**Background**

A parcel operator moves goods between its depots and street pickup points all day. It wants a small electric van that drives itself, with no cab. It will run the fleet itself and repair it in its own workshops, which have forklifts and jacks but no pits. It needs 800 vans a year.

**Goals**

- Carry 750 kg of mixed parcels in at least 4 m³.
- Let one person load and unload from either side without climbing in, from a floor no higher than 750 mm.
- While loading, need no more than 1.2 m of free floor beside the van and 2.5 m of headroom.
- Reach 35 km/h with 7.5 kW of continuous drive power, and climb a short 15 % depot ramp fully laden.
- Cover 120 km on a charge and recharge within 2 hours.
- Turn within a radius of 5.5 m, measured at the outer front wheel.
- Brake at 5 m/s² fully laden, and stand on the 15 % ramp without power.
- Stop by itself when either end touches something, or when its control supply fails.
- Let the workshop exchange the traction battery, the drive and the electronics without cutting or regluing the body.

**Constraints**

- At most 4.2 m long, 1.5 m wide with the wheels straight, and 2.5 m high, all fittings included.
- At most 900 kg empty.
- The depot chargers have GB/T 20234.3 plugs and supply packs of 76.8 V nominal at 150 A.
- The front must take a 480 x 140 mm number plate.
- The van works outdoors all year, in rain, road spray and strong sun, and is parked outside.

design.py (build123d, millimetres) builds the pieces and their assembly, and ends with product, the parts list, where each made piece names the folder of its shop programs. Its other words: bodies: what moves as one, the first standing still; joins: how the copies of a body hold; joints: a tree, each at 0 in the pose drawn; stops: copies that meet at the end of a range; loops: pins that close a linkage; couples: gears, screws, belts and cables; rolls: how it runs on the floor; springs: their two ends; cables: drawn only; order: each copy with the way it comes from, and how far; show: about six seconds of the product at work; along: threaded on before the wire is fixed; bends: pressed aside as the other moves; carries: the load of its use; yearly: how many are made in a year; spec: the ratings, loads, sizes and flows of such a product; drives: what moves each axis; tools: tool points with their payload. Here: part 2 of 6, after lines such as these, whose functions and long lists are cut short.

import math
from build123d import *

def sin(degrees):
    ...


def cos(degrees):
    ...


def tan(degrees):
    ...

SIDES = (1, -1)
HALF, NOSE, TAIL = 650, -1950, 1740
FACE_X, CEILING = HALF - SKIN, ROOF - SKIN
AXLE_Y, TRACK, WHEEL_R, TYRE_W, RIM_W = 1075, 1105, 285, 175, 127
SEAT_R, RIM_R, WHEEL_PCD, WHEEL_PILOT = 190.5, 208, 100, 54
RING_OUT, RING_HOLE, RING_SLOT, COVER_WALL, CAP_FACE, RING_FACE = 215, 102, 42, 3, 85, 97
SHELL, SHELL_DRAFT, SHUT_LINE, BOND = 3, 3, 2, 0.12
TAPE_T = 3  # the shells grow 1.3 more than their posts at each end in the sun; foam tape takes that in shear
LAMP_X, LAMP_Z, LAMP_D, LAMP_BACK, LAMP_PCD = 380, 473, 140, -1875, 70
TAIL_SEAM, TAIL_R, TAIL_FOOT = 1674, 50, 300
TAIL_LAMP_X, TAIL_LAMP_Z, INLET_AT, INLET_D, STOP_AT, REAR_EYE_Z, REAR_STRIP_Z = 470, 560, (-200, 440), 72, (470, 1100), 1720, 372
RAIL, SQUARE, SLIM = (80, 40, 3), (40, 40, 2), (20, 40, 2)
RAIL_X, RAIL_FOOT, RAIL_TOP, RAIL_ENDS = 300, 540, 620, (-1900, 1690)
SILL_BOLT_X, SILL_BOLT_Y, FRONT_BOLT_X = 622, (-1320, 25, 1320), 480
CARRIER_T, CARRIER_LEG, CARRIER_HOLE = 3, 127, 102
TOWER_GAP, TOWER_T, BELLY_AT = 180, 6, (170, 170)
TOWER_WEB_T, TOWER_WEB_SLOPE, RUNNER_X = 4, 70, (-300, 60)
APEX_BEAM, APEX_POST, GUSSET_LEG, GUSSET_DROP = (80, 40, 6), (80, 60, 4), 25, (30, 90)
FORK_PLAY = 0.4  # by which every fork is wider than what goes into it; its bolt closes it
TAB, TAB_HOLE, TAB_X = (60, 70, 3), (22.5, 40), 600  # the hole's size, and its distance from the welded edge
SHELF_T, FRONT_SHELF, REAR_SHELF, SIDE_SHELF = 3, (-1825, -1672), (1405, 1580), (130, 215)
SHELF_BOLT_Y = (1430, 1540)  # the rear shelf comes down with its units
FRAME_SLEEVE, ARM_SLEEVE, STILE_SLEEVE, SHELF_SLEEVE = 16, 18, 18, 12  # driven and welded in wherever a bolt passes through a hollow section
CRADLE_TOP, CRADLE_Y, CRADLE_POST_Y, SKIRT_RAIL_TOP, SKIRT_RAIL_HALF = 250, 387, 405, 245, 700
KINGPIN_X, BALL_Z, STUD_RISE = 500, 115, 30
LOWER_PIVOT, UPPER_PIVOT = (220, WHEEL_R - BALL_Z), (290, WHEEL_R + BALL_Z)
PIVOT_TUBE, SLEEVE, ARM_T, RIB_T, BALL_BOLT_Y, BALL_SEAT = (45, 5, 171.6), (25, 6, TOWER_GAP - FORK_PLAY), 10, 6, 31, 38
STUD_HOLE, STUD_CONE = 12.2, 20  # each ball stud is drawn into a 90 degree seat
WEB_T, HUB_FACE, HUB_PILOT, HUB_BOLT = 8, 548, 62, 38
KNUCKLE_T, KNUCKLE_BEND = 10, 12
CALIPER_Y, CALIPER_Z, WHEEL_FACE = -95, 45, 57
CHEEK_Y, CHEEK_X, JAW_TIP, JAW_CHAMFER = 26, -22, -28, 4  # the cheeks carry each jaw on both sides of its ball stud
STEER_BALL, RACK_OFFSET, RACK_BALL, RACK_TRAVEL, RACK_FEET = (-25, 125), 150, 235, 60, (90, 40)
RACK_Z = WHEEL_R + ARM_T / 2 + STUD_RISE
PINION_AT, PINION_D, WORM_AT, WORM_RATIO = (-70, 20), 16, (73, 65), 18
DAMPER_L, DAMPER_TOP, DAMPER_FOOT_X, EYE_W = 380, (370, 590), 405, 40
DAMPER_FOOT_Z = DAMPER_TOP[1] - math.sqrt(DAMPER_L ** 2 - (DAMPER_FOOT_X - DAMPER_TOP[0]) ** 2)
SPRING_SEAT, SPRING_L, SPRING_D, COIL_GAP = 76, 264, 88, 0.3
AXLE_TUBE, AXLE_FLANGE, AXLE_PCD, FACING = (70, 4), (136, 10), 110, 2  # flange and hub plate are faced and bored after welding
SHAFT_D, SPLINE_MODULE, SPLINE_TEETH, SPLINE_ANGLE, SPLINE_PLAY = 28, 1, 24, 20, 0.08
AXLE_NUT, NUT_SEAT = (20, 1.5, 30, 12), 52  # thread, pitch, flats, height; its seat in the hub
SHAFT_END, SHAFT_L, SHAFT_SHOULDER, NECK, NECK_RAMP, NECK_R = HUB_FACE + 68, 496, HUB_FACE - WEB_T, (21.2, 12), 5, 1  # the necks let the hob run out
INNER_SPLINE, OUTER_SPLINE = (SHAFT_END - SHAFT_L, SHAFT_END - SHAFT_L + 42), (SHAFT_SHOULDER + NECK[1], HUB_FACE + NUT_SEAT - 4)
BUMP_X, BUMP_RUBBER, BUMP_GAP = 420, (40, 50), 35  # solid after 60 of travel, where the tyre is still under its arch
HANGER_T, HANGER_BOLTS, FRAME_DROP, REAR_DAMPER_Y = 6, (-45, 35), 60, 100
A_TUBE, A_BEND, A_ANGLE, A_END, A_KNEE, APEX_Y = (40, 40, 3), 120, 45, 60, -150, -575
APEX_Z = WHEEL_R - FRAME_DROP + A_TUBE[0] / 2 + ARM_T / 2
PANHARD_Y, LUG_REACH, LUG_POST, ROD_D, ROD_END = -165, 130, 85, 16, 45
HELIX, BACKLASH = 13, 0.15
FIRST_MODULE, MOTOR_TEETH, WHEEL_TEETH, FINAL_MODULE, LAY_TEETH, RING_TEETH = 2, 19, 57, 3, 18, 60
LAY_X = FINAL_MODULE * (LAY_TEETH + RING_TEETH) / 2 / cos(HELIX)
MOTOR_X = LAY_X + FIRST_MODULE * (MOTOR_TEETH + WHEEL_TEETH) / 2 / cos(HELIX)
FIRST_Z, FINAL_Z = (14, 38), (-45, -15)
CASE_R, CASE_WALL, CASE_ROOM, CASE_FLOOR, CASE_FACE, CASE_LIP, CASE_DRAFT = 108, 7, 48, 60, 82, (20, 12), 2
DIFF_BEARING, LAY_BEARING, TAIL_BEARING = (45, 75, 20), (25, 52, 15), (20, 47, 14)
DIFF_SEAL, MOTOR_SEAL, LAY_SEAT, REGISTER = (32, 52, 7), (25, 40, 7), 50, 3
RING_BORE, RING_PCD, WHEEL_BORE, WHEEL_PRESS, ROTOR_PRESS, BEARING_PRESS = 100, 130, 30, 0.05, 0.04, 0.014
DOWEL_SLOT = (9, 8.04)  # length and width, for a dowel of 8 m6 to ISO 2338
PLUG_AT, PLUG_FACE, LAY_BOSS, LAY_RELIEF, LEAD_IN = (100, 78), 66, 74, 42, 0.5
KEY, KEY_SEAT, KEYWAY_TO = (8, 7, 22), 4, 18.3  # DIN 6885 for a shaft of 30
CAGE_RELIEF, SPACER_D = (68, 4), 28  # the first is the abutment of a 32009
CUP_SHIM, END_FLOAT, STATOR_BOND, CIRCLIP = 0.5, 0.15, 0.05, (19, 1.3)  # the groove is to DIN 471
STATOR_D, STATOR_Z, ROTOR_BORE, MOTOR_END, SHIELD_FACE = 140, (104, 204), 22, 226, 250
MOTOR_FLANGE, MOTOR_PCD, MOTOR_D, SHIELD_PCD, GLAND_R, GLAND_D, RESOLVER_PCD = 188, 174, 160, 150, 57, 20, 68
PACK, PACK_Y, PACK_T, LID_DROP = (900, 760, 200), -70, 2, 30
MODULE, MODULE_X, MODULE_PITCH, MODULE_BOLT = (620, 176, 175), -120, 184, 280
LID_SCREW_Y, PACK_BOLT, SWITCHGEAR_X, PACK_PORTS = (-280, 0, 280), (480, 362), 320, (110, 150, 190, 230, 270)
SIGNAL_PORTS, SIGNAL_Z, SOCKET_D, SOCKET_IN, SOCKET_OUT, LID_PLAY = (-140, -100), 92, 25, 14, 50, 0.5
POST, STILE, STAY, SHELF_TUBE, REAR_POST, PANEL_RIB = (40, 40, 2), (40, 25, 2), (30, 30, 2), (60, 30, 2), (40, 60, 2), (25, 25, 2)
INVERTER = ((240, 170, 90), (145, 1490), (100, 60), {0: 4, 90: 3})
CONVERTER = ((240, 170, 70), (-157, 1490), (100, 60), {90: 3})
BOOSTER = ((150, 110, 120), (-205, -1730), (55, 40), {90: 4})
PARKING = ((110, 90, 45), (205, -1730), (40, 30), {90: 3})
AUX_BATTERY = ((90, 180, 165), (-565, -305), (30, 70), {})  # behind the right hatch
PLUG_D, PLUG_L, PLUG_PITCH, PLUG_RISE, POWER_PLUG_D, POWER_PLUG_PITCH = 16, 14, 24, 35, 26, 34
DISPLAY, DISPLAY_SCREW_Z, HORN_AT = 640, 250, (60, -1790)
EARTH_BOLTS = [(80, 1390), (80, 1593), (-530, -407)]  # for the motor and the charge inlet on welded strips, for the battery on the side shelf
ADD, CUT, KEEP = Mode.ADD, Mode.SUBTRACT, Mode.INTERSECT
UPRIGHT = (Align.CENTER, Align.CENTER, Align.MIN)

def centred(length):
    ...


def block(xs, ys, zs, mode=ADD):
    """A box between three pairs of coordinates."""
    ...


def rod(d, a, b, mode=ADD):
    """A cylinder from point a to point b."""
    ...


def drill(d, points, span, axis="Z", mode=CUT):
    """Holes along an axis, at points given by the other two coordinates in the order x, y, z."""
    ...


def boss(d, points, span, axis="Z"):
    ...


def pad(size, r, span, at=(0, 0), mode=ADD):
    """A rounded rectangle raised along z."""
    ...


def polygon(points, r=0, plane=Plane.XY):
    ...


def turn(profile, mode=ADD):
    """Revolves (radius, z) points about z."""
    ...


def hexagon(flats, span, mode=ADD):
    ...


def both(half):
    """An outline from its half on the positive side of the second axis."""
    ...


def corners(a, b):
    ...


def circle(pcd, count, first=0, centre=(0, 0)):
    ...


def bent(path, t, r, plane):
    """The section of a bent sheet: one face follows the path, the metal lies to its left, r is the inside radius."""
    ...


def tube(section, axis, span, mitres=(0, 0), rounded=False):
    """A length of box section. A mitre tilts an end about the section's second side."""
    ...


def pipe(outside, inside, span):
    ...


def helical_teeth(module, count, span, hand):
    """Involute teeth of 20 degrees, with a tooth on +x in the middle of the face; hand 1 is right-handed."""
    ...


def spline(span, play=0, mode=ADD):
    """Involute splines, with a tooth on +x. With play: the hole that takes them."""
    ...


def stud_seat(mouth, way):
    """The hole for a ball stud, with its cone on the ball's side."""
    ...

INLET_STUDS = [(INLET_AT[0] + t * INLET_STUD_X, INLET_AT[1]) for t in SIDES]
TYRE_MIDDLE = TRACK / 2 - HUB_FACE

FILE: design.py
def make_wheel():
    back = TYRE_MIDDLE - RIM_W / 2
    rim = [(RIM_R, back), (SEAT_R, back), (SEAT_R, back + 19), (172, back + 26), (172, 35), (SEAT_R, 45), (SEAT_R, 68), (RIM_R, 68), (RIM_R, 72), (187, 72), (187, 61.5), (188.5, 60), (188.5, 52), (187, 47), (168.5, 38)]
    dish = [(158, 58), (140, 70), (90, 70), (78, WHEEL_FACE + 5), (WHEEL_PILOT / 2 + 0.1, WHEEL_FACE + 5), (WHEEL_PILOT / 2 + 0.1, WHEEL_FACE), (80, WHEEL_FACE), (91, 65.5), (138.5, 65.5), (155, 54)]
    with BuildPart() as wheel:
        turn([*rim, *dish, (165, 33), (168.5, 25), (168.5, back + 24), (187, back + 17), (187, back - 4), (RIM_R, back - 4)])
        drill(13, circle(WHEEL_PCD, 4), (50, 70))
        with Locations(*((*p, WHEEL_FACE) for p in circle(WHEEL_PCD, 4))):
            Cone(9.5 - 5 * tan(30), 9.5, 5, align=UPRIGHT, mode=CUT)  # 60 degree seats
        drill(32, circle(230, 8, 22.5), (60, 75))
    return wheel.part


CAP_OUTSIDE = [(0, RING_FACE - 2), (60, RING_FACE - 3), (RING_HOLE - 6, RING_FACE - 7), (RING_HOLE - 3, CAP_FACE), (RIM_R - 3, CAP_FACE), (RIM_R - 2, 72)]
CAP_INSIDE = [(RIM_R - 5, 72), (RIM_R - 5.8, CAP_FACE - 3), (RING_HOLE - 5, CAP_FACE - 3), (RING_HOLE - 8, RING_FACE - 9.8), (60, RING_FACE - 6), (0, RING_FACE - 5)]
BARB = [(188.4, 60), (186.7, 61.7)]  # 1.4 behind the rim's lip, with a back of 45 degrees
CAP_HOOK, CAP_HOOKS, HOOK_W = [(183.4, CAP_FACE - 2), (184.4, 53), (185.9, 53), (188.4, 59.5), *BARB, (186.3, CAP_FACE - 2)], 6, 20


def hook_pins():
    """The steel that forms each hook's barb, through a window under the ring."""
    section = [*BARB, (186.25, CAP_FACE + 1), (191.5, CAP_FACE + 1), (190.5, BARB[0][1])]
    with BuildPart() as pins:
        for k in range(CAP_HOOKS):
            extrude(polygon(section, plane=Plane.XZ.rotated((0, 0, 360 * k / CAP_HOOKS))), HOOK_W / 2 + 1, both=True)
    return pins.part


def make_wheel_cap():
    with BuildPart() as cap:
        turn(CAP_OUTSIDE + CAP_INSIDE)
        for k in range(CAP_HOOKS):  # they snap into the groove under the rim's bead seat
            extrude(polygon(CAP_HOOK, plane=Plane.XZ.rotated((0, 0, 360 * k / CAP_HOOKS))), HOOK_W / 2, both=True)
        add(hook_pins(), mode=CUT)
    return cap.part


def wheel_ring_body(inset):
    inner, outer, top, foot = RING_HOLE + inset, RING_OUT - inset, RING_FACE - inset, CAP_FACE - bool(inset)
    with BuildPart() as body:
        turn([(inner, foot), (outer, foot), (outer - 0.5, top - 4), (outer - 6, top - 1), (outer - 22, top), (inner + 4, top), (inner + 0.5, top - 3)])
        half = RING_SLOT / 2 + inset
        extrude(polygon([(-half, foot - 1), (half, foot - 1), (half + 0.6, RING_FACE + 1), (-half - 0.6, RING_FACE + 1)], plane=Plane.YZ), RING_OUT + 5, mode=CUT)
    return body.part


def make_wheel_ring():
    with BuildPart() as ring:
        add(wheel_ring_body(0))
        add(wheel_ring_body(COVER_WALL), mode=CUT)
    return ring.part


# ---------------------------------------------------------------- Chassis frame: MIG-welded steel

CARRIER_FACE = (NOSE + SHELL + TAPE_T, TAIL - SHELL - TAPE_T)
CARRIER_Y = (CARRIER_FACE[0] + CARRIER_HOLE, CARRIER_FACE[1] - CARRIER_HOLE)
RAIL_IN, RAIL_OUT = RAIL_X - RAIL[1] / 2, RAIL_X + RAIL[1] / 2


def make_steel_tube(section, axis, span):
    with BuildPart() as member:
        tube(section, axis, span, rounded=True)
    return member.part


def make_rail():
    with BuildPart() as rail:
        tube(RAIL, "Y", RAIL_ENDS, rounded=True)
        drill(FRAME_SLEEVE, [(0, y) for y in (*CARRIER_Y, *SHELF_BOLT_Y)], centred(RAIL[0]))
    return rail.part


def make_bearer():
    with BuildPart() as bearer:
        tube(SQUARE, "X", centred(2 * FACE_X), rounded=True)
        drill(FRAME_SLEEVE, [(s * x, 0) for s in SIDES for x in (SILL_BOLT_X, FRONT_BOLT_X)], centred(SQUARE[0]))
    return bearer.part


# Diameter, wall and length
SLEEVES = {"Rail sleeve": (FRAME_SLEEVE, 2.5, RAIL[0]), "Frame sleeve": (FRAME_SLEEVE, 2.5, SQUARE[0]), "Arm sleeve": (ARM_SLEEVE, 2.5, A_TUBE[0]),
           "Box sleeve": (FRAME_SLEEVE, 3.5, POST[0]), "Stile sleeve": (STILE_SLEEVE, 4.5, STILE[1]), "Shelf sleeve": (SHELF_SLEEVE, 2.5, STAY[0])}


def make_sleeve(name):
    d, wall, length = SLEEVES[name]
    with BuildPart() as sleeve:
        pipe(d, d - 2 * wall, centred(length))
    return sleeve.part


def make_cross_member():
    return make_steel_tube(RAIL, "X", centred(2 * RAIL_IN))


def make_belly_tube():
    return make_steel_tube(SQUARE, "Y", centred(TOWER_GAP))


def make_cradle_bar():
    with BuildPart() as bar:
        tube(RAIL, "X", centred(2 * (FACE_X - SLIM[0])), rounded=True)
        drill(FRAME_SLEEVE, [(s * PACK_BOLT[0], PACK_BOLT[1] - CRADLE_Y) for s in SIDES], centred(RAIL[1]))
    return bar.part


def make_cradle_runner():
    return make_steel_tube(SQUARE, "Y", centred(2 * CRADLE_Y - RAIL[0]))


def make_cradle_post():
    return make_steel_tube(SQUARE, "Z", (CRADLE_TOP, RAIL_FOOT))


def make_skirt_rail():
    return make_steel_tube((SLIM[1], SLIM[0], SLIM[2]), "Y", centred(2 * SKIRT_RAIL_HALF))


def make_keeper_post():
    return make_steel_tube(SLIM, "Z", (SKIRT_RAIL_TOP, RAIL_TOP))


def make_skirt_post():
    return make_steel_tube(SLIM, "Z", (TAIL_FOOT, RAIL_TOP))


def make_apex_beam():
    return make_steel_tube(APEX_BEAM, "X", centred(2 * RAIL_IN))


def make_apex_post():
    return make_steel_tube(APEX_POST, "Z", (APEX_Z + STUD_RISE + ARM_T, RAIL_FOOT))


def make_panhard_post():
    return make_steel_tube(RAIL, "Z", (RACK_Z + STUD_RISE + ARM_T, RAIL_FOOT))


def make_panhard_gusset():
    """About the rail's underside. One on each side of the Panhard post forks round the rail, and holds its section square."""
    slot, top = (RAIL[1] + FORK_PLAY) / 2, RAIL[0] - 2 * RAIL[2]
    half = [(RAIL[1] / 2 - 2 * RAIL[2], -GUSSET_DROP[1]), (slot + GUSSET_LEG, -GUSSET_DROP[0]), (slot + GUSSET_LEG, top), (slot, top), (slot, 0)]
    with BuildPart() as gusset:
        with BuildSketch(Plane.XZ):
            Polygon(*half, *((-x, z) for x, z in reversed(half)), align=None)
        extrude(amount=RIB_T / 2, both=True)
    return gusset.part


def make_stud_lug():
    with BuildPart() as lug:
        with BuildSketch():
            Polygon(*both([(-24, 10), (-10, 24), (35, 38), (LUG_REACH, 38)]), align=None)
        extrude(amount=ARM_T)
        stud_seat((0, 0, 0), (0, 0, 1))
    return lug.part


def make_tower_plate():
    half = [(LOWER_PIVOT[0] + 26, 140), (LOWER_PIVOT[0] + 32, 190), (240, 250), (240, 335), (RAIL_OUT, 372), (RAIL_OUT, RAIL_FOOT)]
    with BuildPart() as plate:
        with BuildSketch(Plane.XZ) as outline:
            Polygon(*half, *((-x, z) for x, z in reversed(half)), align=None)
            fillet(outline.vertices().sort_by(Axis.Y)[:-2], 15)
            with Locations((135, 465), (-135, 465)):
                RectangleRounded(220, 100, 25, mode=CUT)
            with Locations((0, 222)):
                RectangleRounded(300, 50, 24, mode=CUT)
            with Locations(*((s * x, z) for s in SIDES for x, z in (LOWER_PIVOT, UPPER_PIVOT))):
                Circle(6.25, mode=CUT)
            with Locations(*((x, RACK_Z + z) for x, z in corners(*RACK_FEET))):
                Circle(5.5, mode=CUT)
        extrude(amount=TOWER_T / 2, both=True)
    return plate.part


TOWER_WEB_FOOT = BELLY_AT[1] + SQUARE[0] / 2 + TOWER_WEB_T / 2 * cos(TOWER_WEB_SLOPE)
TOWER_WEB_L = (RAIL_FOOT - TOWER_WEB_T / 2 * cos(TOWER_WEB_SLOPE) - TOWER_WEB_FOOT) / sin(TOWER_WEB_SLOPE)


def make_tower_web():
    """Between the tower plates, from a belly tube up to a rail: it carries the braking force, from close beside the lower pivot."""
    with BuildPart() as web:
        block((0, TOWER_WEB_L), centred(TOWER_GAP), centred(TOWER_WEB_T))
    return web.part


def make_damper_lug():
    """It hooks over the rail, so that both of the rail's walls carry it."""
    reach, top = DAMPER_TOP[0] - RAIL_OUT, RAIL_TOP - DAMPER_TOP[1]
    with BuildPart() as lug:
        with BuildSketch(Plane.XZ):
            Polygon((-reach, -24), (12, -20), (22, -8), (22, 14), (10 - reach, top + 36), (-reach - 10, top + 36), (-reach - RAIL[1], top + 12), (-reach - RAIL[1], top), (-reach, top), align=None)
            Circle(6.25, mode=CUT)
        extrude(amount=RIB_T / 2, both=True)
    return lug.part


BUMP_Z = WHEEL_R + AXLE_TUBE[0] / 2 + BUMP_GAP + BUMP_RUBBER[1]


def make_bump_post():
    return make_steel_tube(RAIL, "Z", (BUMP_Z + ARM_T, RAIL_TOP))


def make_bump_plate():
    with BuildPart() as plate:
        pad((BUMP_X + 22 - RAIL_OUT + 4, RAIL[1] + 10), 6, (0, ARM_T), ((RAIL_OUT - 4 - BUMP_X + 22) / 2, 0))
        drill(10, [(0, 0)], (0, ARM_T))
    return plate.part


def make_bump_rubber():
    r, high = BUMP_RUBBER[0] / 2, BUMP_RUBBER[1]
    with BuildPart() as rubber:
        turn([(0, -ARM_T), (5, -ARM_T), (5, 0), (r, 0), (r, 8), (r - 7, high - 4), (r - 11, high), (0, high)])
    return rubber.part


def make_switch_tab():
    """About its hole. It holds the master switch or a door release behind a hatch."""
    with BuildPart() as tab:
        block(centred(TAB[0]), (TAB_HOLE[1] - TAB[1], TAB_HOLE[1]), (-TAB[2], 0))
        drill(TAB_HOLE[0], [(0, 0)], (-TAB[2], 0))
    return tab.part


def unit_holes(unit):
    return [(unit[1][0] + a, unit[1][1] + b) for a, b in corners(*unit[2])]


def make_shelf(span, units, extra=(), half=RAIL_X + 10):
    with BuildPart() as shelf:
        pad((2 * half, span[1] - span[0]), 8, (0, SHELF_T), (0, sum(span) / 2))
        drill(6.6, [at for unit in units for at in unit_holes(unit)] + list(extra), (0, SHELF_T))
    return shelf.part


def make_front_shelf():
    return make_shelf(FRONT_SHELF, (BOOSTER, PARKING), [HORN_AT])


def make_rear_shelf():
    """Bolted under the rails, so that it comes down with its units."""
    with BuildPart() as shelf:
        add(make_shelf(REAR_SHELF, (INVERTER, CONVERTER), half=RAIL_OUT))
        drill(11, [(s * RAIL_X, y) for s in SIDES for y in SHELF_BOLT_Y], (0, SHELF_T))
    return shelf.part


def make_earth_strip():
    """Welded under both rails, since paint could insulate the bolted shelf."""
    with BuildPart() as strip:
        block(centred(2 * RAIL_X + 20), centred(20), (0, SHELF_T))
        drill(6.6, [(EARTH_BOLTS[0][0], 0)], (0, SHELF_T))
    return strip.part


def make_side_shelf():
    """It lies on the skirt rail, against the front cradle bar."""
    with BuildPart() as shelf:
        pad(SIDE_SHELF, 8, (0, SHELF_T), (SIDE_SHELF[0] / 2 + 6 - FACE_X, PACK_Y - CRADLE_Y + (RAIL[0] + SIDE_SHELF[1]) / 2))
        drill(6.6, unit_holes(AUX_BATTERY) + EARTH_BOLTS[2:], (0, SHELF_T))
    return shelf.part


def make_bumper_carrier():
    with BuildPart() as carrier:  # the bumper is bonded to its upright leg
        extrude(bent([(0, 75), (0, -CARRIER_T), (CARRIER_LEG, -CARRIER_T)], CARRIER_T, 3, Plane.YZ), RAIL_OUT + 5, both=True)
        drill(11, [(s * RAIL_X, CARRIER_HOLE) for s in SIDES], (-CARRIER_T, 0))
    return carrier.part


def make_inlet_bracket():
    """Welded under the rear carrier, it takes the push and the weight of the charging plug."""
    (x, z), back, top = INLET_AT, TAIL - SHELL, RAIL_FOOT - CARRIER_T
    with BuildPart() as bracket:
        extrude(bent([(back, z - 55), (back, top), (back - 70, top)], CARRIER_T, 3, Plane.YZ.offset(x)), 65, both=True)
        drill(INLET_D, [INLET_AT], (back - CARRIER_T, back), "Y")
        drill(5.5, INLET_STUDS, (back - CARRIER_T, back), "Y")
    return bracket.part


LAMP_HOLES = [(s * LAMP_X + x, LAMP_Z + z) for s in SIDES for x, z in circle(LAMP_PCD, 3, 90)]


def make_lamp_bar():
    top = RAIL_FOOT - CARRIER_T
    with BuildPart() as bar:
        extrude(bent([(CARRIER_Y[0] + 25, top), (LAMP_BACK, top), (LAMP_BACK, LAMP_Z - 40)], CARRIER_T, 3, Plane.YZ), LAMP_X + 50, both=True)
        drill(11, [(s * RAIL_X, CARRIER_Y[0]) for s in SIDES], (top - CARRIER_T, top))
        drill(5.5, LAMP_HOLES, (LAMP_BACK, LAMP_BACK + CARRIER_T), "Y")
        drill(20, [(s * LAMP_X, LAMP_Z) for s in SIDES], (LAMP_BACK, LAMP_BACK + CARRIER_T), "Y")
    return bar.part


# ---------------------------------------------------------------- Front suspension; a wishbone's x runs outward from its pivot

LOWER_REACH, UPPER_REACH = KINGPIN_X - LOWER_PIVOT[0], KINGPIN_X - UPPER_PIVOT[0]
BUSH_BORE, BUSH_FLANGE = PIVOT_TUBE[0] - 2 * PIVOT_TUBE[1], 4


def make_pivot_tube():
    with BuildPart() as pivot:
        pipe(PIVOT_TUBE[0], BUSH_BORE, centred(PIVOT_TUBE[2]))
    return pivot.part


def make_pivot_bush():
    inside, outside, flange = SLEEVE[0] / 2 + 0.05, BUSH_BORE / 2 + 0.2, PIVOT_TUBE[0] / 2
    with BuildPart() as bush:
        turn([(inside, -55), (outside - 1.2, -55), (outside, -53), (outside, 0), (flange, 0), (flange, BUSH_FLANGE), (inside, BUSH_FLANGE)])
    return bush.part


def make_pivot_sleeve():
    with BuildPart() as sleeve:
        pipe(SLEEVE[0], SLEEVE[0] - 2 * SLEEVE[1], centred(SLEEVE[2]))
    return sleeve.part


def wishbone(half, reach, window):
    with BuildSketch(Plane.XY.offset(-ARM_T / 2)) as outline:
        Polygon(*both([(PIVOT_TUBE[0] / 2, 80), *half, (reach + 10, 45), (reach + 30, 18)]), align=None)
        fillet(outline.vertices().sort_by(Axis.X)[2:], 20)
        with Locations((reach, 0)):
            Circle(BALL_SEAT / 2 + 0.25, mode=CUT)
        with Locations(*((reach, s * BALL_BOLT_Y) for s in SIDES)):
            Circle(4.5, mode=CUT)
        if window:
            with Locations((window[0], 0)):
                RectangleRounded(*window[1:], 40, mode=CUT)
    extrude(outline.sketch, ARM_T)


def make_lower_wishbone():
    with BuildPart() as arm:
        wishbone([(70, 80), (170, 48)], LOWER_REACH, None)
    return arm.part


def make_upper_wishbone():
    with BuildPart() as arm:
        wishbone([(140, 80), (185, 47)], UPPER_REACH, (100, 120, 108))
    return arm.part


def make_wishbone_rib():
    x, z, foot = DAMPER_FOOT_X - LOWER_PIVOT[0], DAMPER_FOOT_Z - LOWER_PIVOT[1], ARM_T / 2
    with BuildPart() as rib:
        with BuildSketch(Plane.XZ):
            Polygon((30, foot), (LOWER_REACH - 36, foot), (LOWER_REACH - 36, 13), (x + 14, z + 18), (x - 16, z + 18), (30, 22), align=None)
            with Locations((x, z)):
                Circle(6.25, mode=CUT)
        extrude(amount=RIB_T / 2, both=True)
    return rib.part


def ball_socket(r):
    Sphere(r + 0.05, mode=CUT)


def make_ball_joint_housing():
    with BuildPart() as housing:
        with BuildSketch(Plane.XY.offset(-ARM_T / 2)):
            SlotOverall(2 * BALL_BOLT_Y + 22, 40, rotation=90)
        extrude(amount=-10)
        turn([(0, -20), (13, -20), (BALL_SEAT / 2, -15), (BALL_SEAT / 2, 7), (BALL_SEAT / 2 - 1, 8), (0, 8)])
        ball_socket(13.5)
        drill(8, [(0, s * BALL_BOLT_Y) for s in SIDES], (-15, -5))
    return housing.part


def make_rod_end_housing():
    with BuildPart() as housing:
        turn([(0, -18), (13, -18), (19, -11), (19, 7), (18, 8), (0, 8)])
        rod(24, (12, 0, 0), (ROD_END + 30, 0, 0))
        ball_socket(13.5)
        rod(ROD_D, (ROD_END - 8, 0, 0), (ROD_END + 30, 0, 0), CUT)
    return housing.part


def make_ball_stud():
    cone = STUD_CONE / 2
    with BuildPart() as stud:
        Sphere(13.5)
        turn([(0, 0), (6.5, 0), (6.5, 17), (cone + 1, 25), (cone + 1, STUD_RISE - 1), (6, STUD_RISE + cone - 6), (6, STUD_RISE + 26), (5, STUD_RISE + 27), (0, STUD_RISE + 27)])
    return stud.part


def hub_plate_outline(rear, pilot=HUB_PILOT + 0.3):
    """Seen along the axle: the seat of the hub unit, and two ears for the caliper."""
    with BuildSketch(Plane.YZ) as outline:
        Polygon(*both([(-68, 27), (CALIPER_Y - 17, 27), (CALIPER_Y - 17, 54), (CALIPER_Y - 9, 62), (rear - 20, 62), (rear, 30)]), align=None)
        Circle(pilot / 2, mode=CUT)
        with Locations(*corners(HUB_BOLT, HUB_BOLT), *((CALIPER_Y, s * CALIPER_Z) for s in SIDES)):
            Circle(5.5, mode=CUT)
    return outline.sketch


def make_knuckle():
    """About the kingpin. Turned over, it serves the other side."""
    web, jaw = HUB_FACE - KINGPIN_X, BALL_Z - STUD_RISE
    with BuildPart() as knuckle:
        extrude(bent([(JAW_TIP, -jaw), (web, -jaw), (web, jaw), (JAW_TIP, jaw)], KNUCKLE_T, KNUCKLE_BEND, Plane.XZ), 32, both=True)
        extrude(polygon(both([(JAW_TIP, 32 - JAW_CHAMFER), (JAW_TIP + JAW_CHAMFER, 32), (web + 1, 32)]), plane=Plane.XY), jaw + 1, both=True, mode=KEEP)
        block((web - KNUCKLE_T, web), (-33, 33), (-62, 62), CUT)
        extrude(Pos(web, 0, 0) * hub_plate_outline(88), -KNUCKLE_T)
        for s in SIDES:
            stud_seat((0, 0, s * jaw), (0, 0, -s))
    return knuckle.part


def make_knuckle_cheek():
    """Two of them tie the knuckle's jaws to its web, and clear its bends and the hub."""
    web, jaw, corner = HUB_FACE - KINGPIN_X - KNUCKLE_T, BALL_Z - STUD_RISE - KNUCKLE_T, KNUCKLE_BEND + 1
    with BuildPart() as cheek:
        with BuildSketch(Plane.XZ):
            Polygon(*both([(CHEEK_X, jaw), (web - corner, jaw), (web, jaw - corner), (web, 28), (web - 2, 24)]), align=None)
        extrude(amount=RIB_T / 2, both=True)
    return cheek.part


def make_steering_arm(s=1):
    """On the right, where the knuckle is turned over, the stud's seat is in the other face."""
    web, root, (x, y) = HUB_FACE - KINGPIN_X - KNUCKLE_T, CHEEK_Y + RIB_T / 2, STEER_BALL
    with BuildPart() as arm:
        with BuildSketch(Plane.XY.offset(-ARM_T / 2)):
            Polygon((web - 2, root), (web, root + 5), (web, 86), (x + 14, y + 18), (x - 10, y + 18), (x - 20, y + 4), (x - 18, y - 14), (CHEEK_X, root), align=None)
        extrude(amount=ARM_T)
        stud_seat((x, y, s * ARM_T / 2), (0, 0, -s))
    return arm.part


def damper_eye():
    rod(36, (0, -8, 0), (0, 8, 0))


def make_damper_body(stroke):
    """Monotube damper with its lower spring seat; the ends of its bore are the bump and rebound stops."""
    top = 48 + 2 * stroke + 16
    with BuildPart() as body:
        damper_eye()
        turn([(0, 15), (8, 15), (8, 28), (22, 38), (22, SPRING_SEAT - 10), (SPRING_D / 2, SPRING_SEAT - 5), (SPRING_D / 2, SPRING_SEAT), (SPRING_D / 2 - 16, SPRING_SEAT),
              (SPRING_D / 2 - 16, SPRING_SEAT + 8), (22, SPRING_SEAT + 8), (22, top + 22), (7.05, top + 22), (7.05, top), (18.05, top), (18.05, 48), (0, 48)])
        ball_socket(12)
    return body.part


def make_damper_rod(stroke):
    """About the upper eye."""
    piston, seat = 48 + stroke - DAMPER_L, SPRING_SEAT + SPRING_L - DAMPER_L
    with BuildPart() as damper_rod:
        damper_eye()
        turn([(0, piston), (18, piston), (18, piston + 16), (7, piston + 16), (7, seat - 8), (SPRING_D / 2 - 16, seat - 8), (SPRING_D / 2 - 16, seat), (SPRING_D / 2, seat), (SPRING_D / 2, seat + 4), (7, seat + 7), (7, -15), (0, -15)])
        ball_socket(12)
    return damper_rod.part


def make_eye_ball():
    with BuildPart() as ball:
        Sphere(12)
        boss(15, [(0, 0)], centred(EYE_W))
        drill(12, [(0, 0)], centred(EYE_W))
    return ball.part


def make_coil_spring(wire, close, wide):
    """The close coils at both ends lie together under the van's weight. On rebound they open, and keep the spring pressed on its seats."""
    r, pitch, steps = (SPRING_D - wire) / 2, wire + COIL_GAP, round(12 * (close + wide))
    rise = lambda turns: pitch * turns + (SPRING_L - pitch * (close + wide)) * min(max((turns - close / 2) / wide, 0), 1)
    with BuildPart() as spring:
        with BuildLine() as path:
            Spline(*((r * cos(30 * k), r * sin(30 * k), rise(k / 12)) for k in range(steps + 1)))
        with BuildSketch(Plane(origin=path.line @ 0, z_dir=path.line % 0)):
            Circle(wire / 2)
        sweep(is_frenet=True)
        block(centred(2 * SPRING_D), centred(2 * SPRING_D), (0, SPRING_L), KEEP)
    return spring.part


# Hub unit, disc and calipers; z runs outward from the hub's mounting face

def hub_races(play):
    return [(23 + play, -WEB_T), (23 + play, 2 - play), (29 + play, 2 - play), (29 + play, 12 + play), (23 + play, 12 + play), (23 + play, 24 - play), (29 + play, 24 - play), (29 + play, 34 + play), (23 + play, 34 + play)]


def make_hub_outer():
    with BuildPart() as outer:
        pad((100, 100), 12, (0, 12))
        turn([(0, -WEB_T), (HUB_PILOT / 2 - 1, -WEB_T), (HUB_PILOT / 2, 1 - WEB_T), (HUB_PILOT / 2, 0), (38, 0), (38, 38), (0, 38)])
        turn([(0, -WEB_T), *hub_races(0.04), (23.04, 38), (0, 38)], CUT)
        drill(10, corners(HUB_BOLT, HUB_BOLT), (0, 12))
    return outer.part


def make_hub_inner():
    face, pilot = WHEEL_FACE - 6, WHEEL_PILOT / 2
    with BuildPart() as inner:
        turn([(0, -WEB_T), *hub_races(0), (23, face - 12), (64, face - 12), (64, face), (pilot, face), (pilot, 67), (pilot - 1, 68), (0, 68)])
        spline((-WEB_T, NUT_SEAT), SPLINE_PLAY, CUT)
        drill(46, [(0, 0)], (NUT_SEAT, 68))
        drill(12, circle(WHEEL_PCD, 4), (face - 12, face))
    return inner.part


def make_brake_disc():
    bore = WHEEL_PILOT / 2 + 0.05
    with BuildPart() as disc:
        turn([(bore, WHEEL_FACE), (bore, WHEEL_FACE - 6), (67, WHEEL_FACE - 6), (67, 22), (115, 22), (115, 32), (73, 32), (73, WHEEL_FACE)])
        drill(13, circle(WHEEL_PCD, 4), (WHEEL_FACE - 6, WHEEL_FACE))
    return disc.part


def make_caliper(parking):
    with BuildPart() as caliper:
        pad((2 * CALIPER_Z + 26, 62), 12, (0, 16), (0, CALIPER_Y - 14))
        pad((90, 21), 6, (16, 38), (0, CALIPER_Y - 34.5))
        pad((90, 60), 14, (38, 50), (0, CALIPER_Y - 15))
        for span in ((16, 21.7), (32.3, 38)):
            pad((70, 33), 5, span, (0, CALIPER_Y - 2))
        boss(38 if parking else 52, [(0, CALIPER_Y - 5)], (-38, 0))  # pistons of 30 and 45: 69 % of the braking is in front
        if parking:
            pad((48, 84), 23, (-62, -38), (0, CALIPER_Y - 23))
            boss(34, [(0, CALIPER_Y - 48)], (-110, -62))
        drill(10, [(s * CALIPER_Z, CALIPER_Y) for s in SIDES], (0, 16))
    return caliper.part


# Steering gear, about the middle of the rack

RACK_HALF = RACK_BALL - 20 - RACK_TRAVEL
WORM_Z = WORM_AT[1]
MOTOR_FROM = PINION_AT[0] + 55
TIE_ROD = math.hypot(KINGPIN_X + STEER_BALL[0] - RACK_BALL, STEER_BALL[1] - RACK_OFFSET)

def make_steering_housing():
    foot = TOWER_GAP / 2 + TOWER_T - RACK_OFFSET
    with BuildPart() as housing:
        boss(46, [(0, 0)], centred(2 * RACK_HALF), "X")
        for s in SIDES:
            block((s * RACK_FEET[0] - 13, s * RACK_FEET[0] + 13), (foot, foot + 18), centred(2 * RACK_FEET[1] + 26))
            block((s * RACK_FEET[0] - 13, s * RACK_FEET[0] + 13), (foot, 0), centred(36))
        boss(44, [PINION_AT], (-38, WORM_Z))
        boss(104, [PINION_AT], (WORM_Z - 18, WORM_Z + 18))
        boss(56, [PINION_AT], (WORM_Z, WORM_Z + 34))
        boss(36, [WORM_AT], (PINION_AT[0] - 45, MOTOR_FROM), "X")
        boss(84, [WORM_AT], (MOTOR_FROM - 8, MOTOR_FROM), "X")
        drill(24.1, [(0, 0)], centred(2 * RACK_HALF), "X")
        drill(PINION_D + 0.1, [PINION_AT], (-30.1, WORM_Z + 26.1))
        drill(90.4, [PINION_AT], (WORM_Z - 9.1, WORM_Z + 9.1))
        drill(15.7, [WORM_AT], (PINION_AT[0] - 38.1, MOTOR_FROM), "X")
        drill(10, corners(*RACK_FEET), (foot, foot + 18), "Y")
    return housing.part


def make_steering_rack():
    with BuildPart() as rack:
        boss(24, [(0, 0)], centred(2 * RACK_BALL), "X")
        for s in SIDES:
            boss(36, [(0, 0)], (s * (RACK_BALL - 20), s * (RACK_BALL + 5)), "X")
            with Locations((s * RACK_BALL, 0, 0)):
                ball_socket(13.5)
        block((PINION_AT[0] - RACK_TRAVEL - 10, PINION_AT[0] + RACK_TRAVEL + 10), (11.8, 13), (-12, 12), CUT)
    return rack.part


def make_steering_pinion():
    with BuildPart() as pinion:
        boss(PINION_D, [(0, 0)], (-30, WORM_Z + 26))
        boss(90, [(0, 0)], (WORM_Z - 9, WORM_Z + 9))
    return pinion.part


STEERING_PLUGS = [Pos(-38, s * PLUG_PITCH / 2, 120) * Rot(0, -90, 0) for s in SIDES]


def make_steering_motor():
    with BuildPart() as motor:
        turn([(7.85, 0), (40, 0), (40, 104), (42, 104), (42, 140), (0, 140), (0, 104.1), (7.85, 104.1), (7.85, 92.1), (22.5, 92.1), (22.5, 15.9), (7.85, 15.9)])
        plugs(STEERING_PLUGS)
    return motor.part


def make_steering_rotor():
    with BuildPart() as rotor:
        boss(15.6, [(0, 0)], (PINION_AT[0] - 38 - MOTOR_FROM, 104))
        boss(44, [(0, 0)], (16, 92))
    return rotor.part


def make_rack_bellows():
    folds = [(30 - 3.5 * (k % 2), 4 + 5.5 * k) for k in range(8)]
    with BuildPart() as bellows:
        turn([(23, -14), (25, -14), (25, 0), *folds, *((r - 1.5, z) for r, z in reversed(folds)), (23, 0)])
    return bellows.part


def make_tie_rod():
    with BuildPart() as tie_rod:
        Sphere(13.5)
        turn([(0, 0), (6.5, 0), (6.5, 24), (ROD_D / 2, 30), (ROD_D / 2, TIE_ROD - ROD_END), (0, TIE_ROD - ROD_END)])
    return tie_rod.part


# ---------------------------------------------------------------- Rear axle

HANGER_X = DAMPER_TOP[0]
DAMPER_DROP = WHEEL_R - DAMPER_TOP[1] + DAMPER_L
A_APEX = A_KNEE - HANGER_X / tan(A_ANGLE)


def make_axle_tube():
    with BuildPart() as axle:
        pipe(AXLE_TUBE[0], AXLE_TUBE[0] - 2 * AXLE_TUBE[1], (CASE_FACE - REGISTER, HUB_FACE - WEB_T))
    return axle.part


def make_axle_flange(stock=0):
    with BuildPart() as flange:
        pipe(AXLE_FLANGE[0], AXLE_TUBE[0] + 0.3, (-stock, AXLE_FLANGE[1]))
        drill(11, circle(AXLE_PCD, 4, 45), (-stock, AXLE_FLANGE[1]))
    return flange.part


def make_hub_plate(stock=0):
    with BuildPart() as plate:
        extrude(Pos(stock, 0, 0) * hub_plate_outline(66, HUB_PILOT + 0.05 - stock), -WEB_T - stock)
    return plate.part


def make_hanger():
    y, z = REAR_DAMPER_Y, -DAMPER_DROP
    with BuildPart() as hanger:
        with BuildSketch(Plane.YZ) as outline:
            Polygon((-66, -82), (y + 20, z - 20), (y + 20, z + 20), (54, z + 28), (46, 50), (-46, 50), align=None)
            fillet(outline.vertices(), 12)
            Circle(AXLE_TUBE[0] / 2 + 0.15, mode=CUT)
            with Locations((y, z), *((b, -FRAME_DROP) for b in HANGER_BOLTS)):
                Circle(6.25, mode=CUT)
        extrude(amount=HANGER_T / 2, both=True)
    return hanger.part


def make_a_frame():
    """One bent tube that trails the axle from a ball joint at its apex."""
    w, h, wall = A_TUBE
    with BuildPart() as frame:
        with BuildLine() as path:
            FilletPolyline((-HANGER_X, A_END), (-HANGER_X, A_KNEE), (0, A_APEX), (HANGER_X, A_KNEE), (HANGER_X, A_END), radius=A_BEND)
        with BuildSketch(Plane.XZ.offset(-A_END)):
            with Locations((-HANGER_X, 0)):
                RectangleRounded(w, h, 2 * wall)
                RectangleRounded(w - 2 * wall, h - 2 * wall, wall, mode=CUT)
        sweep(path=path.wire())
        drill(ARM_SLEEVE, [(y, 0) for y in HANGER_BOLTS], centred(2 * HANGER_X + w), "X")
    return frame.part


def make_apex_plate():
    with BuildPart() as plate:
        with BuildSketch(Plane.XY.offset(-ARM_T / 2)) as outline:
            Polygon(*both([(-30, 18), (-10, 45), (110, 110), (165, 110)]), align=None)
            fillet(outline.vertices(), 15)
            Circle(BALL_SEAT / 2 + 0.25, mode=CUT)
            with Locations(*((0, s * BALL_BOLT_Y) for s in SIDES)):
                Circle(4.5, mode=CUT)
        extrude(amount=ARM_T)
    return plate.part


def make_panhard_rod():
    with BuildPart() as link:
        boss(ROD_D, [(0, 0)], centred(2 * (RAIL_X - ROD_END)))
        chamfer(link.edges().filter_by(GeomType.CIRCLE), 1.5)
    return link.part


SPLINE_R = SPLINE_MODULE * (SPLINE_TEETH / 2 + 1)
NECK_END = INNER_SPLINE[1] + NECK[1]
# Each end as it is turned, from the tip inward, and the neck behind its spline
INNER_END = [(SPLINE_R - 1, INNER_SPLINE[0]), (SPLINE_R, INNER_SPLINE[0] + 1)]
OUTER_END = [(AXLE_NUT[0] / 2 - 1, SHAFT_END), (AXLE_NUT[0] / 2, SHAFT_END - 1), (AXLE_NUT[0] / 2, OUTER_SPLINE[1]), (SPLINE_R - 1, OUTER_SPLINE[1]), (SPLINE_R, OUTER_SPLINE[1] - 1)]
INNER_NECK = [(SPLINE_R, INNER_SPLINE[1] - NECK_RAMP), (NECK[0] / 2, INNER_SPLINE[1]), (NECK[0] / 2, NECK_END), (SHAFT_D / 2, NECK_END)]
OUTER_NECK = [(SPLINE_R, OUTER_SPLINE[0] + NECK_RAMP), (NECK[0] / 2, OUTER_SPLINE[0]), (NECK[0] / 2, SHAFT_SHOULDER), (SHAFT_D / 2, SHAFT_SHOULDER)]


def make_half_shaft():
    """Its inner end floats in the side gear; the axle nut draws its shoulder against the hub."""
    with BuildPart() as shaft:
        for span in (INNER_SPLINE, OUTER_SPLINE):
            spline(span)
        boss(SHAFT_D, [(0, 0)], (INNER_SPLINE[1], OUTER_SPLINE[0]))
        boss(SHAFT_D, [(0, 0)], (OUTER_SPLINE[1], SHAFT_END))
        turn([(0, INNER_SPLINE[0]), *INNER_END, *INNER_NECK, *OUTER_NECK[::-1], *OUTER_END[::-1], (0, SHAFT_END)], KEEP)
        fillet(shaft.edges().filter_by(GeomType.CIRCLE).filter_by(lambda e: abs(2 * e.radius - NECK[0]) < 0.01).sort_by(Axis.Z)[1:3], NECK_R)
    return shaft.part


# Reducer: two sand-cast halves. x runs from the axle to the motor, z from their joint outward.

CASE_BOLTS = [(x + (CASE_R + 10) * cos(a), (CASE_R + 10) * sin(a)) for x, turns in ((0, (90, 150, 210, 270)), (MOTOR_X, (90, 30, -30, -90))) for a in turns]
CASE_DOWELS = [(MOTOR_X / 2, s * (CASE_R + 10)) for s in SIDES]
AXLE_SCREWS, AXLE_TAP, MOTOR_SCREWS, MOTOR_TAP = circle(AXLE_PCD, 4, 45), 24, circle(MOTOR_PCD, 4, 45, (MOTOR_X, 0)), 18
PLUGS = [(PLUG_AT[0], s * PLUG_AT[1]) for s in SIDES]
CAGE_END = CASE_ROOM + DIFF_BEARING[2] + CAGE_RELIEF[1]


def drafted(d, at, span, mode=ADD):
    with Locations((*at, span[0])):
        Cone(d / 2, d / 2 - (span[1] - span[0]) * tan(CASE_DRAFT), span[1] - span[0], align=UPRIGHT, mode=mode)


def stadium(r, top, stock):
    """A drafted oval round both shafts' ends, of radius r in the joint."""
    with BuildSketch(Plane.XY.offset(-stock)) as outline:
        with Locations((MOTOR_X / 2, 0)):
            SlotCenterToCenter(MOTOR_X, 2 * (r + stock * tan(CASE_DRAFT)))
    extrude(outline.sketch, top + stock, taper=CASE_DRAFT)


def case_outside(motor_side, stock=0):
    """As cast, with machining stock on the joint and on the bosses."""
    top = CASE_FACE + stock
    with BuildPart() as casting:
        stadium(CASE_R + CASE_LIP[0], CASE_LIP[1], stock)
        stadium(CASE_R, CASE_FLOOR, stock)
        level = lambda z: casting.edges().filter_by_position(Axis.Z, z - 0.1, z + 0.1).filter_by(lambda e: e.bounding_box().size.Z < 0.1)
        fillet(level(CASE_LIP[1]).filter_by(lambda e: e.distance_to(Edge.make_line((0, 0, CASE_LIP[1]), (MOTOR_X, 0, CASE_LIP[1]))) < CASE_R), 2.5)
        drafted(AXLE_FLANGE[0] + 4, (0, 0), (CASE_FLOOR, top))
        drafted(72, (LAY_X, 0), (CASE_FLOOR, LAY_BOSS))
        if motor_side:
            drafted(MOTOR_FLANGE + 4, (MOTOR_X, 0), (CASE_FLOOR, top))
        else:
            for at in PLUGS:
                drafted(28, at, (CASE_FLOOR, PLUG_FACE))
        fillet(level(CASE_FLOOR), 3)
    return casting.part


def case_inside(stock=0):
    with BuildPart() as room:
        stadium(CASE_R - CASE_WALL, CASE_ROOM, stock)
        fillet(room.faces().sort_by(Axis.Z)[-1].edges(), 3)
    return room.part


def case_bores(motor_side):
    """Diameter, x, where it starts and where it ends; the first ones are cut from the joint, the others from outside."""
    cup, ball = CASE_ROOM + DIFF_BEARING[2] + CUP_SHIM, LAY_END + END_FLOAT
    inner = [(DIFF_BEARING[1], 0, CASE_ROOM, cup), (CAGE_RELIEF[0], 0, cup, CAGE_END), (DIFF_SEAL[1], 0, CAGE_END, CASE_FACE), (LAY_BEARING[1], LAY_X, CASE_ROOM, ball), (LAY_RELIEF, LAY_X, ball, LAY_END + 2)]
    outer = [(AXLE_TUBE[0] + 0.1, 0, CASE_FACE, SPIGOT_END - 0.5)]
    if motor_side:
        inner += [(LAY_BEARING[1], MOTOR_X, CASE_ROOM, ball), (MOTOR_SEAL[1], MOTOR_X, ball, CASE_FACE)]
        outer += [(STATOR_D + 10, MOTOR_X, CASE_FACE, SPIGOT_END - 0.5)]
    return inner, outer


def bearing_seats(motor_side):
    for d, x, mouth, end in sum(case_bores(motor_side), []):
        drill(d, [(x, 0)], (mouth, end))
        if mouth in (CASE_ROOM, CASE_FACE):
            with Locations((x, 0, 0)):
                with Locations(Plane.XY.offset(mouth) if end > mouth else Plane.YX.offset(-mouth)):
                    Cone(d / 2 + LEAD_IN, d / 2, LEAD_IN, align=UPRIGHT, mode=CUT)
    drill(10, AXLE_SCREWS, (CASE_FACE - AXLE_TAP, CASE_FACE))
    drill(8, CASE_DOWELS, (0, CASE_LIP[1]))


def make_motor_side_case():
    with BuildPart() as case:
        add(case_outside(True))
        add(case_inside(), mode=CUT)
        bearing_seats(True)
        drill(6, MOTOR_SCREWS, (CASE_FACE - MOTOR_TAP, CASE_FACE))
        drill(9, CASE_BOLTS, (0, CASE_LIP[1]))
    return case.part


def make_far_side_case():
    with BuildPart() as case:
        add(case_outside(False))
        add(case_inside(), mode=CUT)
        bearing_seats(False)
        drill(8, CASE_BOLTS, (0, CASE_LIP[1]))
        drill(12, PLUGS, (CASE_ROOM, PLUG_FACE))
        # The first dowel places this half; the second only keeps it from turning, in a slot that points at the first
        with BuildSketch():
            with Locations(CASE_DOWELS[1]):
                SlotOverall(*DOWEL_SLOT, rotation=90)
        extrude(amount=CASE_LIP[1], mode=CUT)
    return case.part


def make_oil_plug():
    with BuildPart() as plug:
        boss(12, [(0, 0)], (-12, 0))
        boss(18, [(0, 0)], (0, 5))
        hexagon(6, (0, 5), CUT)
    return plug.part


SHOULDER_R = 15.5
LAY_END = LAY_SEAT + LAY_BEARING[2]


RING_WEB = FINAL_Z[1] - 12
RING_HOLLOW = [(80, FINAL_Z[0]), (80, RING_WEB), (RING_BORE / 2, RING_WEB), (RING_BORE / 2, FINAL_Z[1] - 1), (RING_BORE / 2 + 1, FINAL_Z[1])]
WHEEL_HOLLOW = [(WHEEL_BORE / 2 + 1, FIRST_Z[0]), (WHEEL_BORE / 2, FIRST_Z[0] + 1), (WHEEL_BORE / 2, FIRST_Z[1] - 1), (WHEEL_BORE / 2 + 1, FIRST_Z[1])]


def tip_radius(module, teeth):
    return module * (teeth / 2 / cos(HELIX) + 1)


def bore(profile):
    turn([(0, profile[0][1]), *profile, (0, profile[-1][1])], CUT)


def make_ring_gear():
    with BuildPart() as gear:
        helical_teeth(FINAL_MODULE, RING_TEETH, FINAL_Z, 1)
        bore(RING_HOLLOW)
        drill(10.5, circle(RING_PCD, 6), FINAL_Z)
    return gear.part


def chamfered_ends(profile):
    """A shaft's (radius, z) steps, closed along the axis, with a lead-in at both ends."""
    (r0, z0), (r1, z1) = profile[0], profile[-1]
    return [(0, z0), (r0 - 1, z0), (r0, z0 + 1), *profile[1:-1], (r1, z1 - 1), (r1 - 1, z1), (0, z1)]


MAIN_R, TAIL_BEARING_R = (LAY_BEARING[0] + BEARING_PRESS) / 2, (TAIL_BEARING[0] + BEARING_PRESS) / 2  # m5 seats
WHEEL_SEAT_R, ROTOR_SEAT_R = (WHEEL_BORE + WHEEL_PRESS) / 2, (ROTOR_BORE + ROTOR_PRESS) / 2
TAIL_SEAT = SHIELD_FACE - TAIL_BEARING[2]
LAYSHAFT = chamfered_ends([(MAIN_R, -LAY_END), (MAIN_R, -LAY_SEAT), (SHOULDER_R, -LAY_SEAT), (SHOULDER_R, FINAL_Z[0] - 1), (20, FINAL_Z[0] - 1), (20, FIRST_Z[0]), (WHEEL_SEAT_R, FIRST_Z[0]),
                           (WHEEL_SEAT_R, LAY_SEAT - 1), (WHEEL_BORE / 2 - 0.5, LAY_SEAT), (MAIN_R, LAY_SEAT), (MAIN_R, LAY_END)])
MOTOR_SHAFT = chamfered_ends([(SHOULDER_R, 4), (SHOULDER_R, LAY_SEAT), (MAIN_R, LAY_SEAT), (MAIN_R, STATOR_Z[0]), (ROTOR_SEAT_R, STATOR_Z[0]), (ROTOR_SEAT_R, STATOR_Z[1] - 2),
                              (TAIL_BEARING_R, STATOR_Z[1] - 1), (TAIL_BEARING_R, SHIELD_FACE + 20)])
CIRCLIP_Z, KEY_Z = SHIELD_FACE + 16, sum(FIRST_Z) / 2
LAY_PINION, MOTOR_PINION = (FINAL_Z[0] - 1, FINAL_Z[1] + 1), (FIRST_Z[0] - 1, FIRST_Z[1] + 1)


def make_layshaft():
    with BuildPart() as shaft:
        turn(LAYSHAFT)
        helical_teeth(FINAL_MODULE, LAY_TEETH, LAY_PINION, -1)
        extrude(key_outline(), KEY[1], mode=CUT)
    return shaft.part


def key_outline():
    with BuildSketch(Plane.YZ.offset(WHEEL_BORE / 2 - KEY_SEAT)) as outline:
        with Locations((0, KEY_Z)):
            SlotOverall(KEY[2], KEY[0], rotation=90)
    return outline.sketch


def make_key():
    with BuildPart() as key:
        extrude(key_outline(), KEY[1])
    return key.part


def make_circlip():
    with BuildPart() as clip:
        pipe(CIRCLIP[0] + 5.2, CIRCLIP[0], (0, 1.2))
        block((0, CIRCLIP[0]), centred(3), (0, 1.2), CUT)
    return clip.part


def make_washer(outside, bore, thickness):
    with BuildPart() as washer:
        pipe(outside, bore, (0, thickness))
    return washer.part


def make_lay_wheel():
    with BuildPart() as wheel:
        helical_teeth(FIRST_MODULE, WHEEL_TEETH, FIRST_Z, -1)
        bore(WHEEL_HOLLOW)
        block((0, KEYWAY_TO), centred(KEY[0]), FIRST_Z, CUT)
    return wheel.part


def make_motor_shaft():
    with BuildPart() as shaft:
        turn(MOTOR_SHAFT)
        helical_teeth(FIRST_MODULE, MOTOR_TEETH, MOTOR_PINION, 1)
        turn([(r, CIRCLIP_Z + z) for r, z in ((CIRCLIP[0] / 2, 0), (CIRCLIP[0], 0), CIRCLIP, (CIRCLIP[0] / 2, CIRCLIP[1]))], CUT)
    return shaft.part


SPACER_BORE = TAIL_BEARING[0] + 0.2


def make_rotor_spacer():
    """Between the rotor and the tail bearing's inner ring."""
    with BuildPart() as spacer:
        pipe(SPACER_D, SPACER_BORE, (STATOR_Z[1], TAIL_SEAT))
    return spacer.part


def make_differential_carrier():
    end, journal = CASE_ROOM + DIFF_BEARING[2], (DIFF_BEARING[0] + 2 * BEARING_PRESS) / 2
    with BuildPart() as carrier:
        turn([(16.05, -end), (journal, -end), (journal, -CASE_ROOM), (27, -CASE_ROOM), (27, -44), (44, -44), (RING_BORE / 2 - 0.02, -36), (RING_BORE / 2 - 0.02, FINAL_Z[1]), (75, FINAL_Z[1]), (75, FINAL_Z[1] + 10), (50, FINAL_Z[1] + 10),
              (50, 36), (44, 44), (27, 44), (27, CASE_ROOM), (journal, CASE_ROOM), (journal, end), (16.05, end), (16.05, 30.1), (41, 30.1), (41, -30.1), (16.05, -30.1)])
        block(centred(110), centred(52), (0, 28), CUT)
        boss(14, [(0, 0)], centred(96), "Y")
        for s in SIDES:
            boss(26, [(0, 0)], (s * 38, s * 46), "Y")
        drill(10, circle(RING_PCD, 6), (FINAL_Z[1], FINAL_Z[1] + 10))
    return carrier.part


def make_side_gear():
    with BuildPart() as gear:
        turn([(0, 13.5), (16, 13.5), (19.6, 14), (35.3, 25), (31, 30), (16, 30), (16, INNER_SPLINE[1] - 1), (15, INNER_SPLINE[1]), (0, INNER_SPLINE[1])])
        spline((INNER_SPLINE[0] - 3, INNER_SPLINE[1]), SPLINE_PLAY, CUT)
    return gear.part


def make_spider_gear():
    with BuildPart() as gear:
        turn([(7.03, 19), (13.7, 20), (22, 32), (14, 38), (7.03, 38)])
    return gear.part


# Traction motor

FIN_Z, FIN_GAP, FIN_DEPTH = [STATOR_Z[0] + 4 + 10 * k for k in range(9)], 5, 5
SPIGOT_R, STATOR_SEAT_R, SHIELD_SPIGOT_R, SPIGOT_END = STATOR_D / 2 + 4.97, STATOR_D / 2 + STATOR_BOND, STATOR_D / 2 - 0.05, CASE_FACE - REGISTER
# Each outline is in parts, from an end face inward, as the tools meet them.
HOUSING_FRONT = [(SPIGOT_R - 0.5, SPIGOT_END), (SPIGOT_R, SPIGOT_END + 0.5), (SPIGOT_R, CASE_FACE), (MOTOR_FLANGE / 2, CASE_FACE), (MOTOR_FLANGE / 2, CASE_FACE + 10)]
HOUSING_BACK = [(MOTOR_D / 2, MOTOR_END), (MOTOR_D / 2, CASE_FACE + 10)]
HOUSING_FRONT_BORE = [(STATOR_D / 2 - 2, SPIGOT_END), (STATOR_D / 2 - 2, STATOR_Z[0])]
HOUSING_BACK_BORE = [(STATOR_SEAT_R + 0.5, MOTOR_END), (STATOR_SEAT_R, MOTOR_END - 0.5), (STATOR_SEAT_R, STATOR_Z[0])]
SHIELD_FRONT = [(SHIELD_SPIGOT_R - 0.5, MOTOR_END - REGISTER), (SHIELD_SPIGOT_R, MOTOR_END - REGISTER + 0.5), (SHIELD_SPIGOT_R, MOTOR_END), (MOTOR_D / 2, MOTOR_END)]
SHIELD_BACK = [(42, SHIELD_FACE), (42, TAIL_SEAT), (MOTOR_D / 2, TAIL_SEAT)]
SHIELD_BORE = [(TAIL_BEARING[1] / 2 + 0.5, SHIELD_FACE), (TAIL_BEARING[1] / 2, SHIELD_FACE - 0.5), (TAIL_BEARING[1] / 2, TAIL_SEAT), (20.5, TAIL_SEAT), (20.5, MOTOR_END - REGISTER)]
GLANDS = [(GLAND_R * cos(a), GLAND_R * sin(a)) for a in (-20, 20, 70)]


def make_motor_housing():
    with BuildPart() as housing:
        turn(HOUSING_FRONT + HOUSING_BACK[::-1] + HOUSING_BACK_BORE + HOUSING_FRONT_BORE[::-1])
        for z in FIN_Z:
            turn([(MOTOR_D / 2 - FIN_DEPTH, z), (MOTOR_D / 2, z), (MOTOR_D / 2, z + FIN_GAP), (MOTOR_D / 2 - FIN_DEPTH, z + FIN_GAP)], CUT)
        drill(6.6, circle(MOTOR_PCD, 4, 45), (CASE_FACE, CASE_FACE + 10))
        drill(5, circle(SHIELD_PCD, 4, 45), (MOTOR_END - 15, MOTOR_END))
    return housing.part


def make_end_shield():
    with BuildPart() as shield:
        turn(SHIELD_FRONT + SHIELD_BACK[::-1] + SHIELD_BORE)
        drill(5.5, circle(SHIELD_PCD, 4, 45), (MOTOR_END, TAIL_SEAT))
        drill(GLAND_D, GLANDS, (MOTOR_END - REGISTER, TAIL_SEAT))
        drill(4, circle(RESOLVER_PCD, 3), (SHIELD_FACE - 12, SHIELD_FACE))
    return shield.part


def make_stator():
    with BuildPart() as stator:
        pipe(STATOR_D, 86, STATOR_Z)
        chamfer(stator.edges().filter_by(GeomType.CIRCLE).group_by(Edge.radius)[-1], 0.6)
        with BuildSketch(Plane.XY.offset(STATOR_Z[0])):
            with PolarLocations(45, 24):
                Rectangle(6, 2.5)
        extrude(amount=STATOR_Z[1] - STATOR_Z[0], mode=CUT)
    return stator.part


def make_end_winding():
    with BuildPart() as winding:
        turn([(50, 0), (64, 0), (66, 7), (62, 13), (52, 13), (48, 7)])
    return winding.part


def make_rotor():
    with BuildPart() as rotor:
        pipe(84.8, ROTOR_BORE, STATOR_Z)
        chamfer(rotor.edges().filter_by(GeomType.CIRCLE).group_by(Edge.radius)[0], 0.6)
        drill(12, circle(50, 6), STATOR_Z)
    return rotor.part


def make_resolver_stator():
    with BuildPart() as resolver:
        turn([(20, 0), (40, 0), (40, 4), (28, 4), (28, 24), (0, 24), (0, 21), (17.5, 21), (17.5, 3), (20, 3)])
        drill(4.5, circle(RESOLVER_PCD, 3), (0, 4))
    return resolver.part


def make_resolver_rotor():
    with BuildPart() as rotor:
        turn([(10, 0), (13, 0), (13, 4), (17, 4), (17, 16), (10, 16)])
    return rotor.part


# ---------------------------------------------------------------- Battery pack; about the middle of its underside

MODULES = [(MODULE_X, (k - 1.5) * MODULE_PITCH) for k in range(4)]
MODULE_HOLES = [(x + s * MODULE_BOLT, y) for x, y in MODULES for s in SIDES] + [(SWITCHGEAR_X, s * 250) for s in SIDES]
GASKET_T, LID_GAP, LID_SCREW_Z, PORT_Z, SERVICE_AT, VENT_Y, TRAY_CORNER = 5, 3.5, PACK[2] - 16, 135, (0, 110), 200, 15
LID = tuple(side + 2 * (PACK_T + LID_PLAY) for side in PACK[:2])
PORTS = [(y, PORT_Z) for y in PACK_PORTS] + [(y, SIGNAL_Z) for y in SIGNAL_PORTS]


def pan(length, width, high):
    """Four walls folded up from a floor, with open corners."""
    relief = 2 * PACK_T + 0.5
    for size, other, plane in ((length, width, Plane.XZ), (width, length, Plane.YZ)):
        extrude(bent([(-size / 2, high), (-size / 2, 0), (size / 2, 0), (size / 2, high)], PACK_T, PACK_T, plane), other / 2 - relief, both=True)


def make_battery_tray():
    with BuildPart() as tray:
        pan(*PACK)
        drill(6.6, MODULE_HOLES, (0, PACK_T))
        drill(6.4, [(y, LID_SCREW_Z) for y in LID_SCREW_Y], centred(PACK[0]), "X")
        drill(40.2, [SERVICE_AT], (PACK[0] / 2 - PACK_T, PACK[0] / 2), "X")
        drill(SOCKET_D + 0.4, PORTS, (PACK[0] / 2 - PACK_T, PACK[0] / 2), "X")
        drill(16.2, [(VENT_Y, PORT_Z)], (-PACK[0] / 2, PACK_T - PACK[0] / 2), "X")
    return tray.part


def make_tray_corner():
    """Seam-welded into a corner of the tray, to close it."""
    with BuildPart() as angle:
        for sides in ((TRAY_CORNER, PACK_T), (PACK_T, TRAY_CORNER)):
            block(*((0, side) for side in sides), (2 * PACK_T, PACK[2]))
    return angle.part


def make_pack_vent():
    with BuildPart() as vent:
        turn([(0, -8), (8, -8), (8, 0), (11, 0), (11, 9), (8, 12), (0, 12)])
    return vent.part


def make_pack_socket():
    """A sealed panel socket with its keyed, latched plug in it."""
    r = SOCKET_D / 2
    with BuildPart() as socket:
        turn([(0, -SOCKET_IN), (r, -SOCKET_IN), (r, 0), (17, 0), (17, 4), (r, 4), (r, 12), (15, 12), (15, 36), (9, SOCKET_OUT), (0, SOCKET_OUT)])
        block(centred(8), (13, 18), (12, 30))
    return socket.part
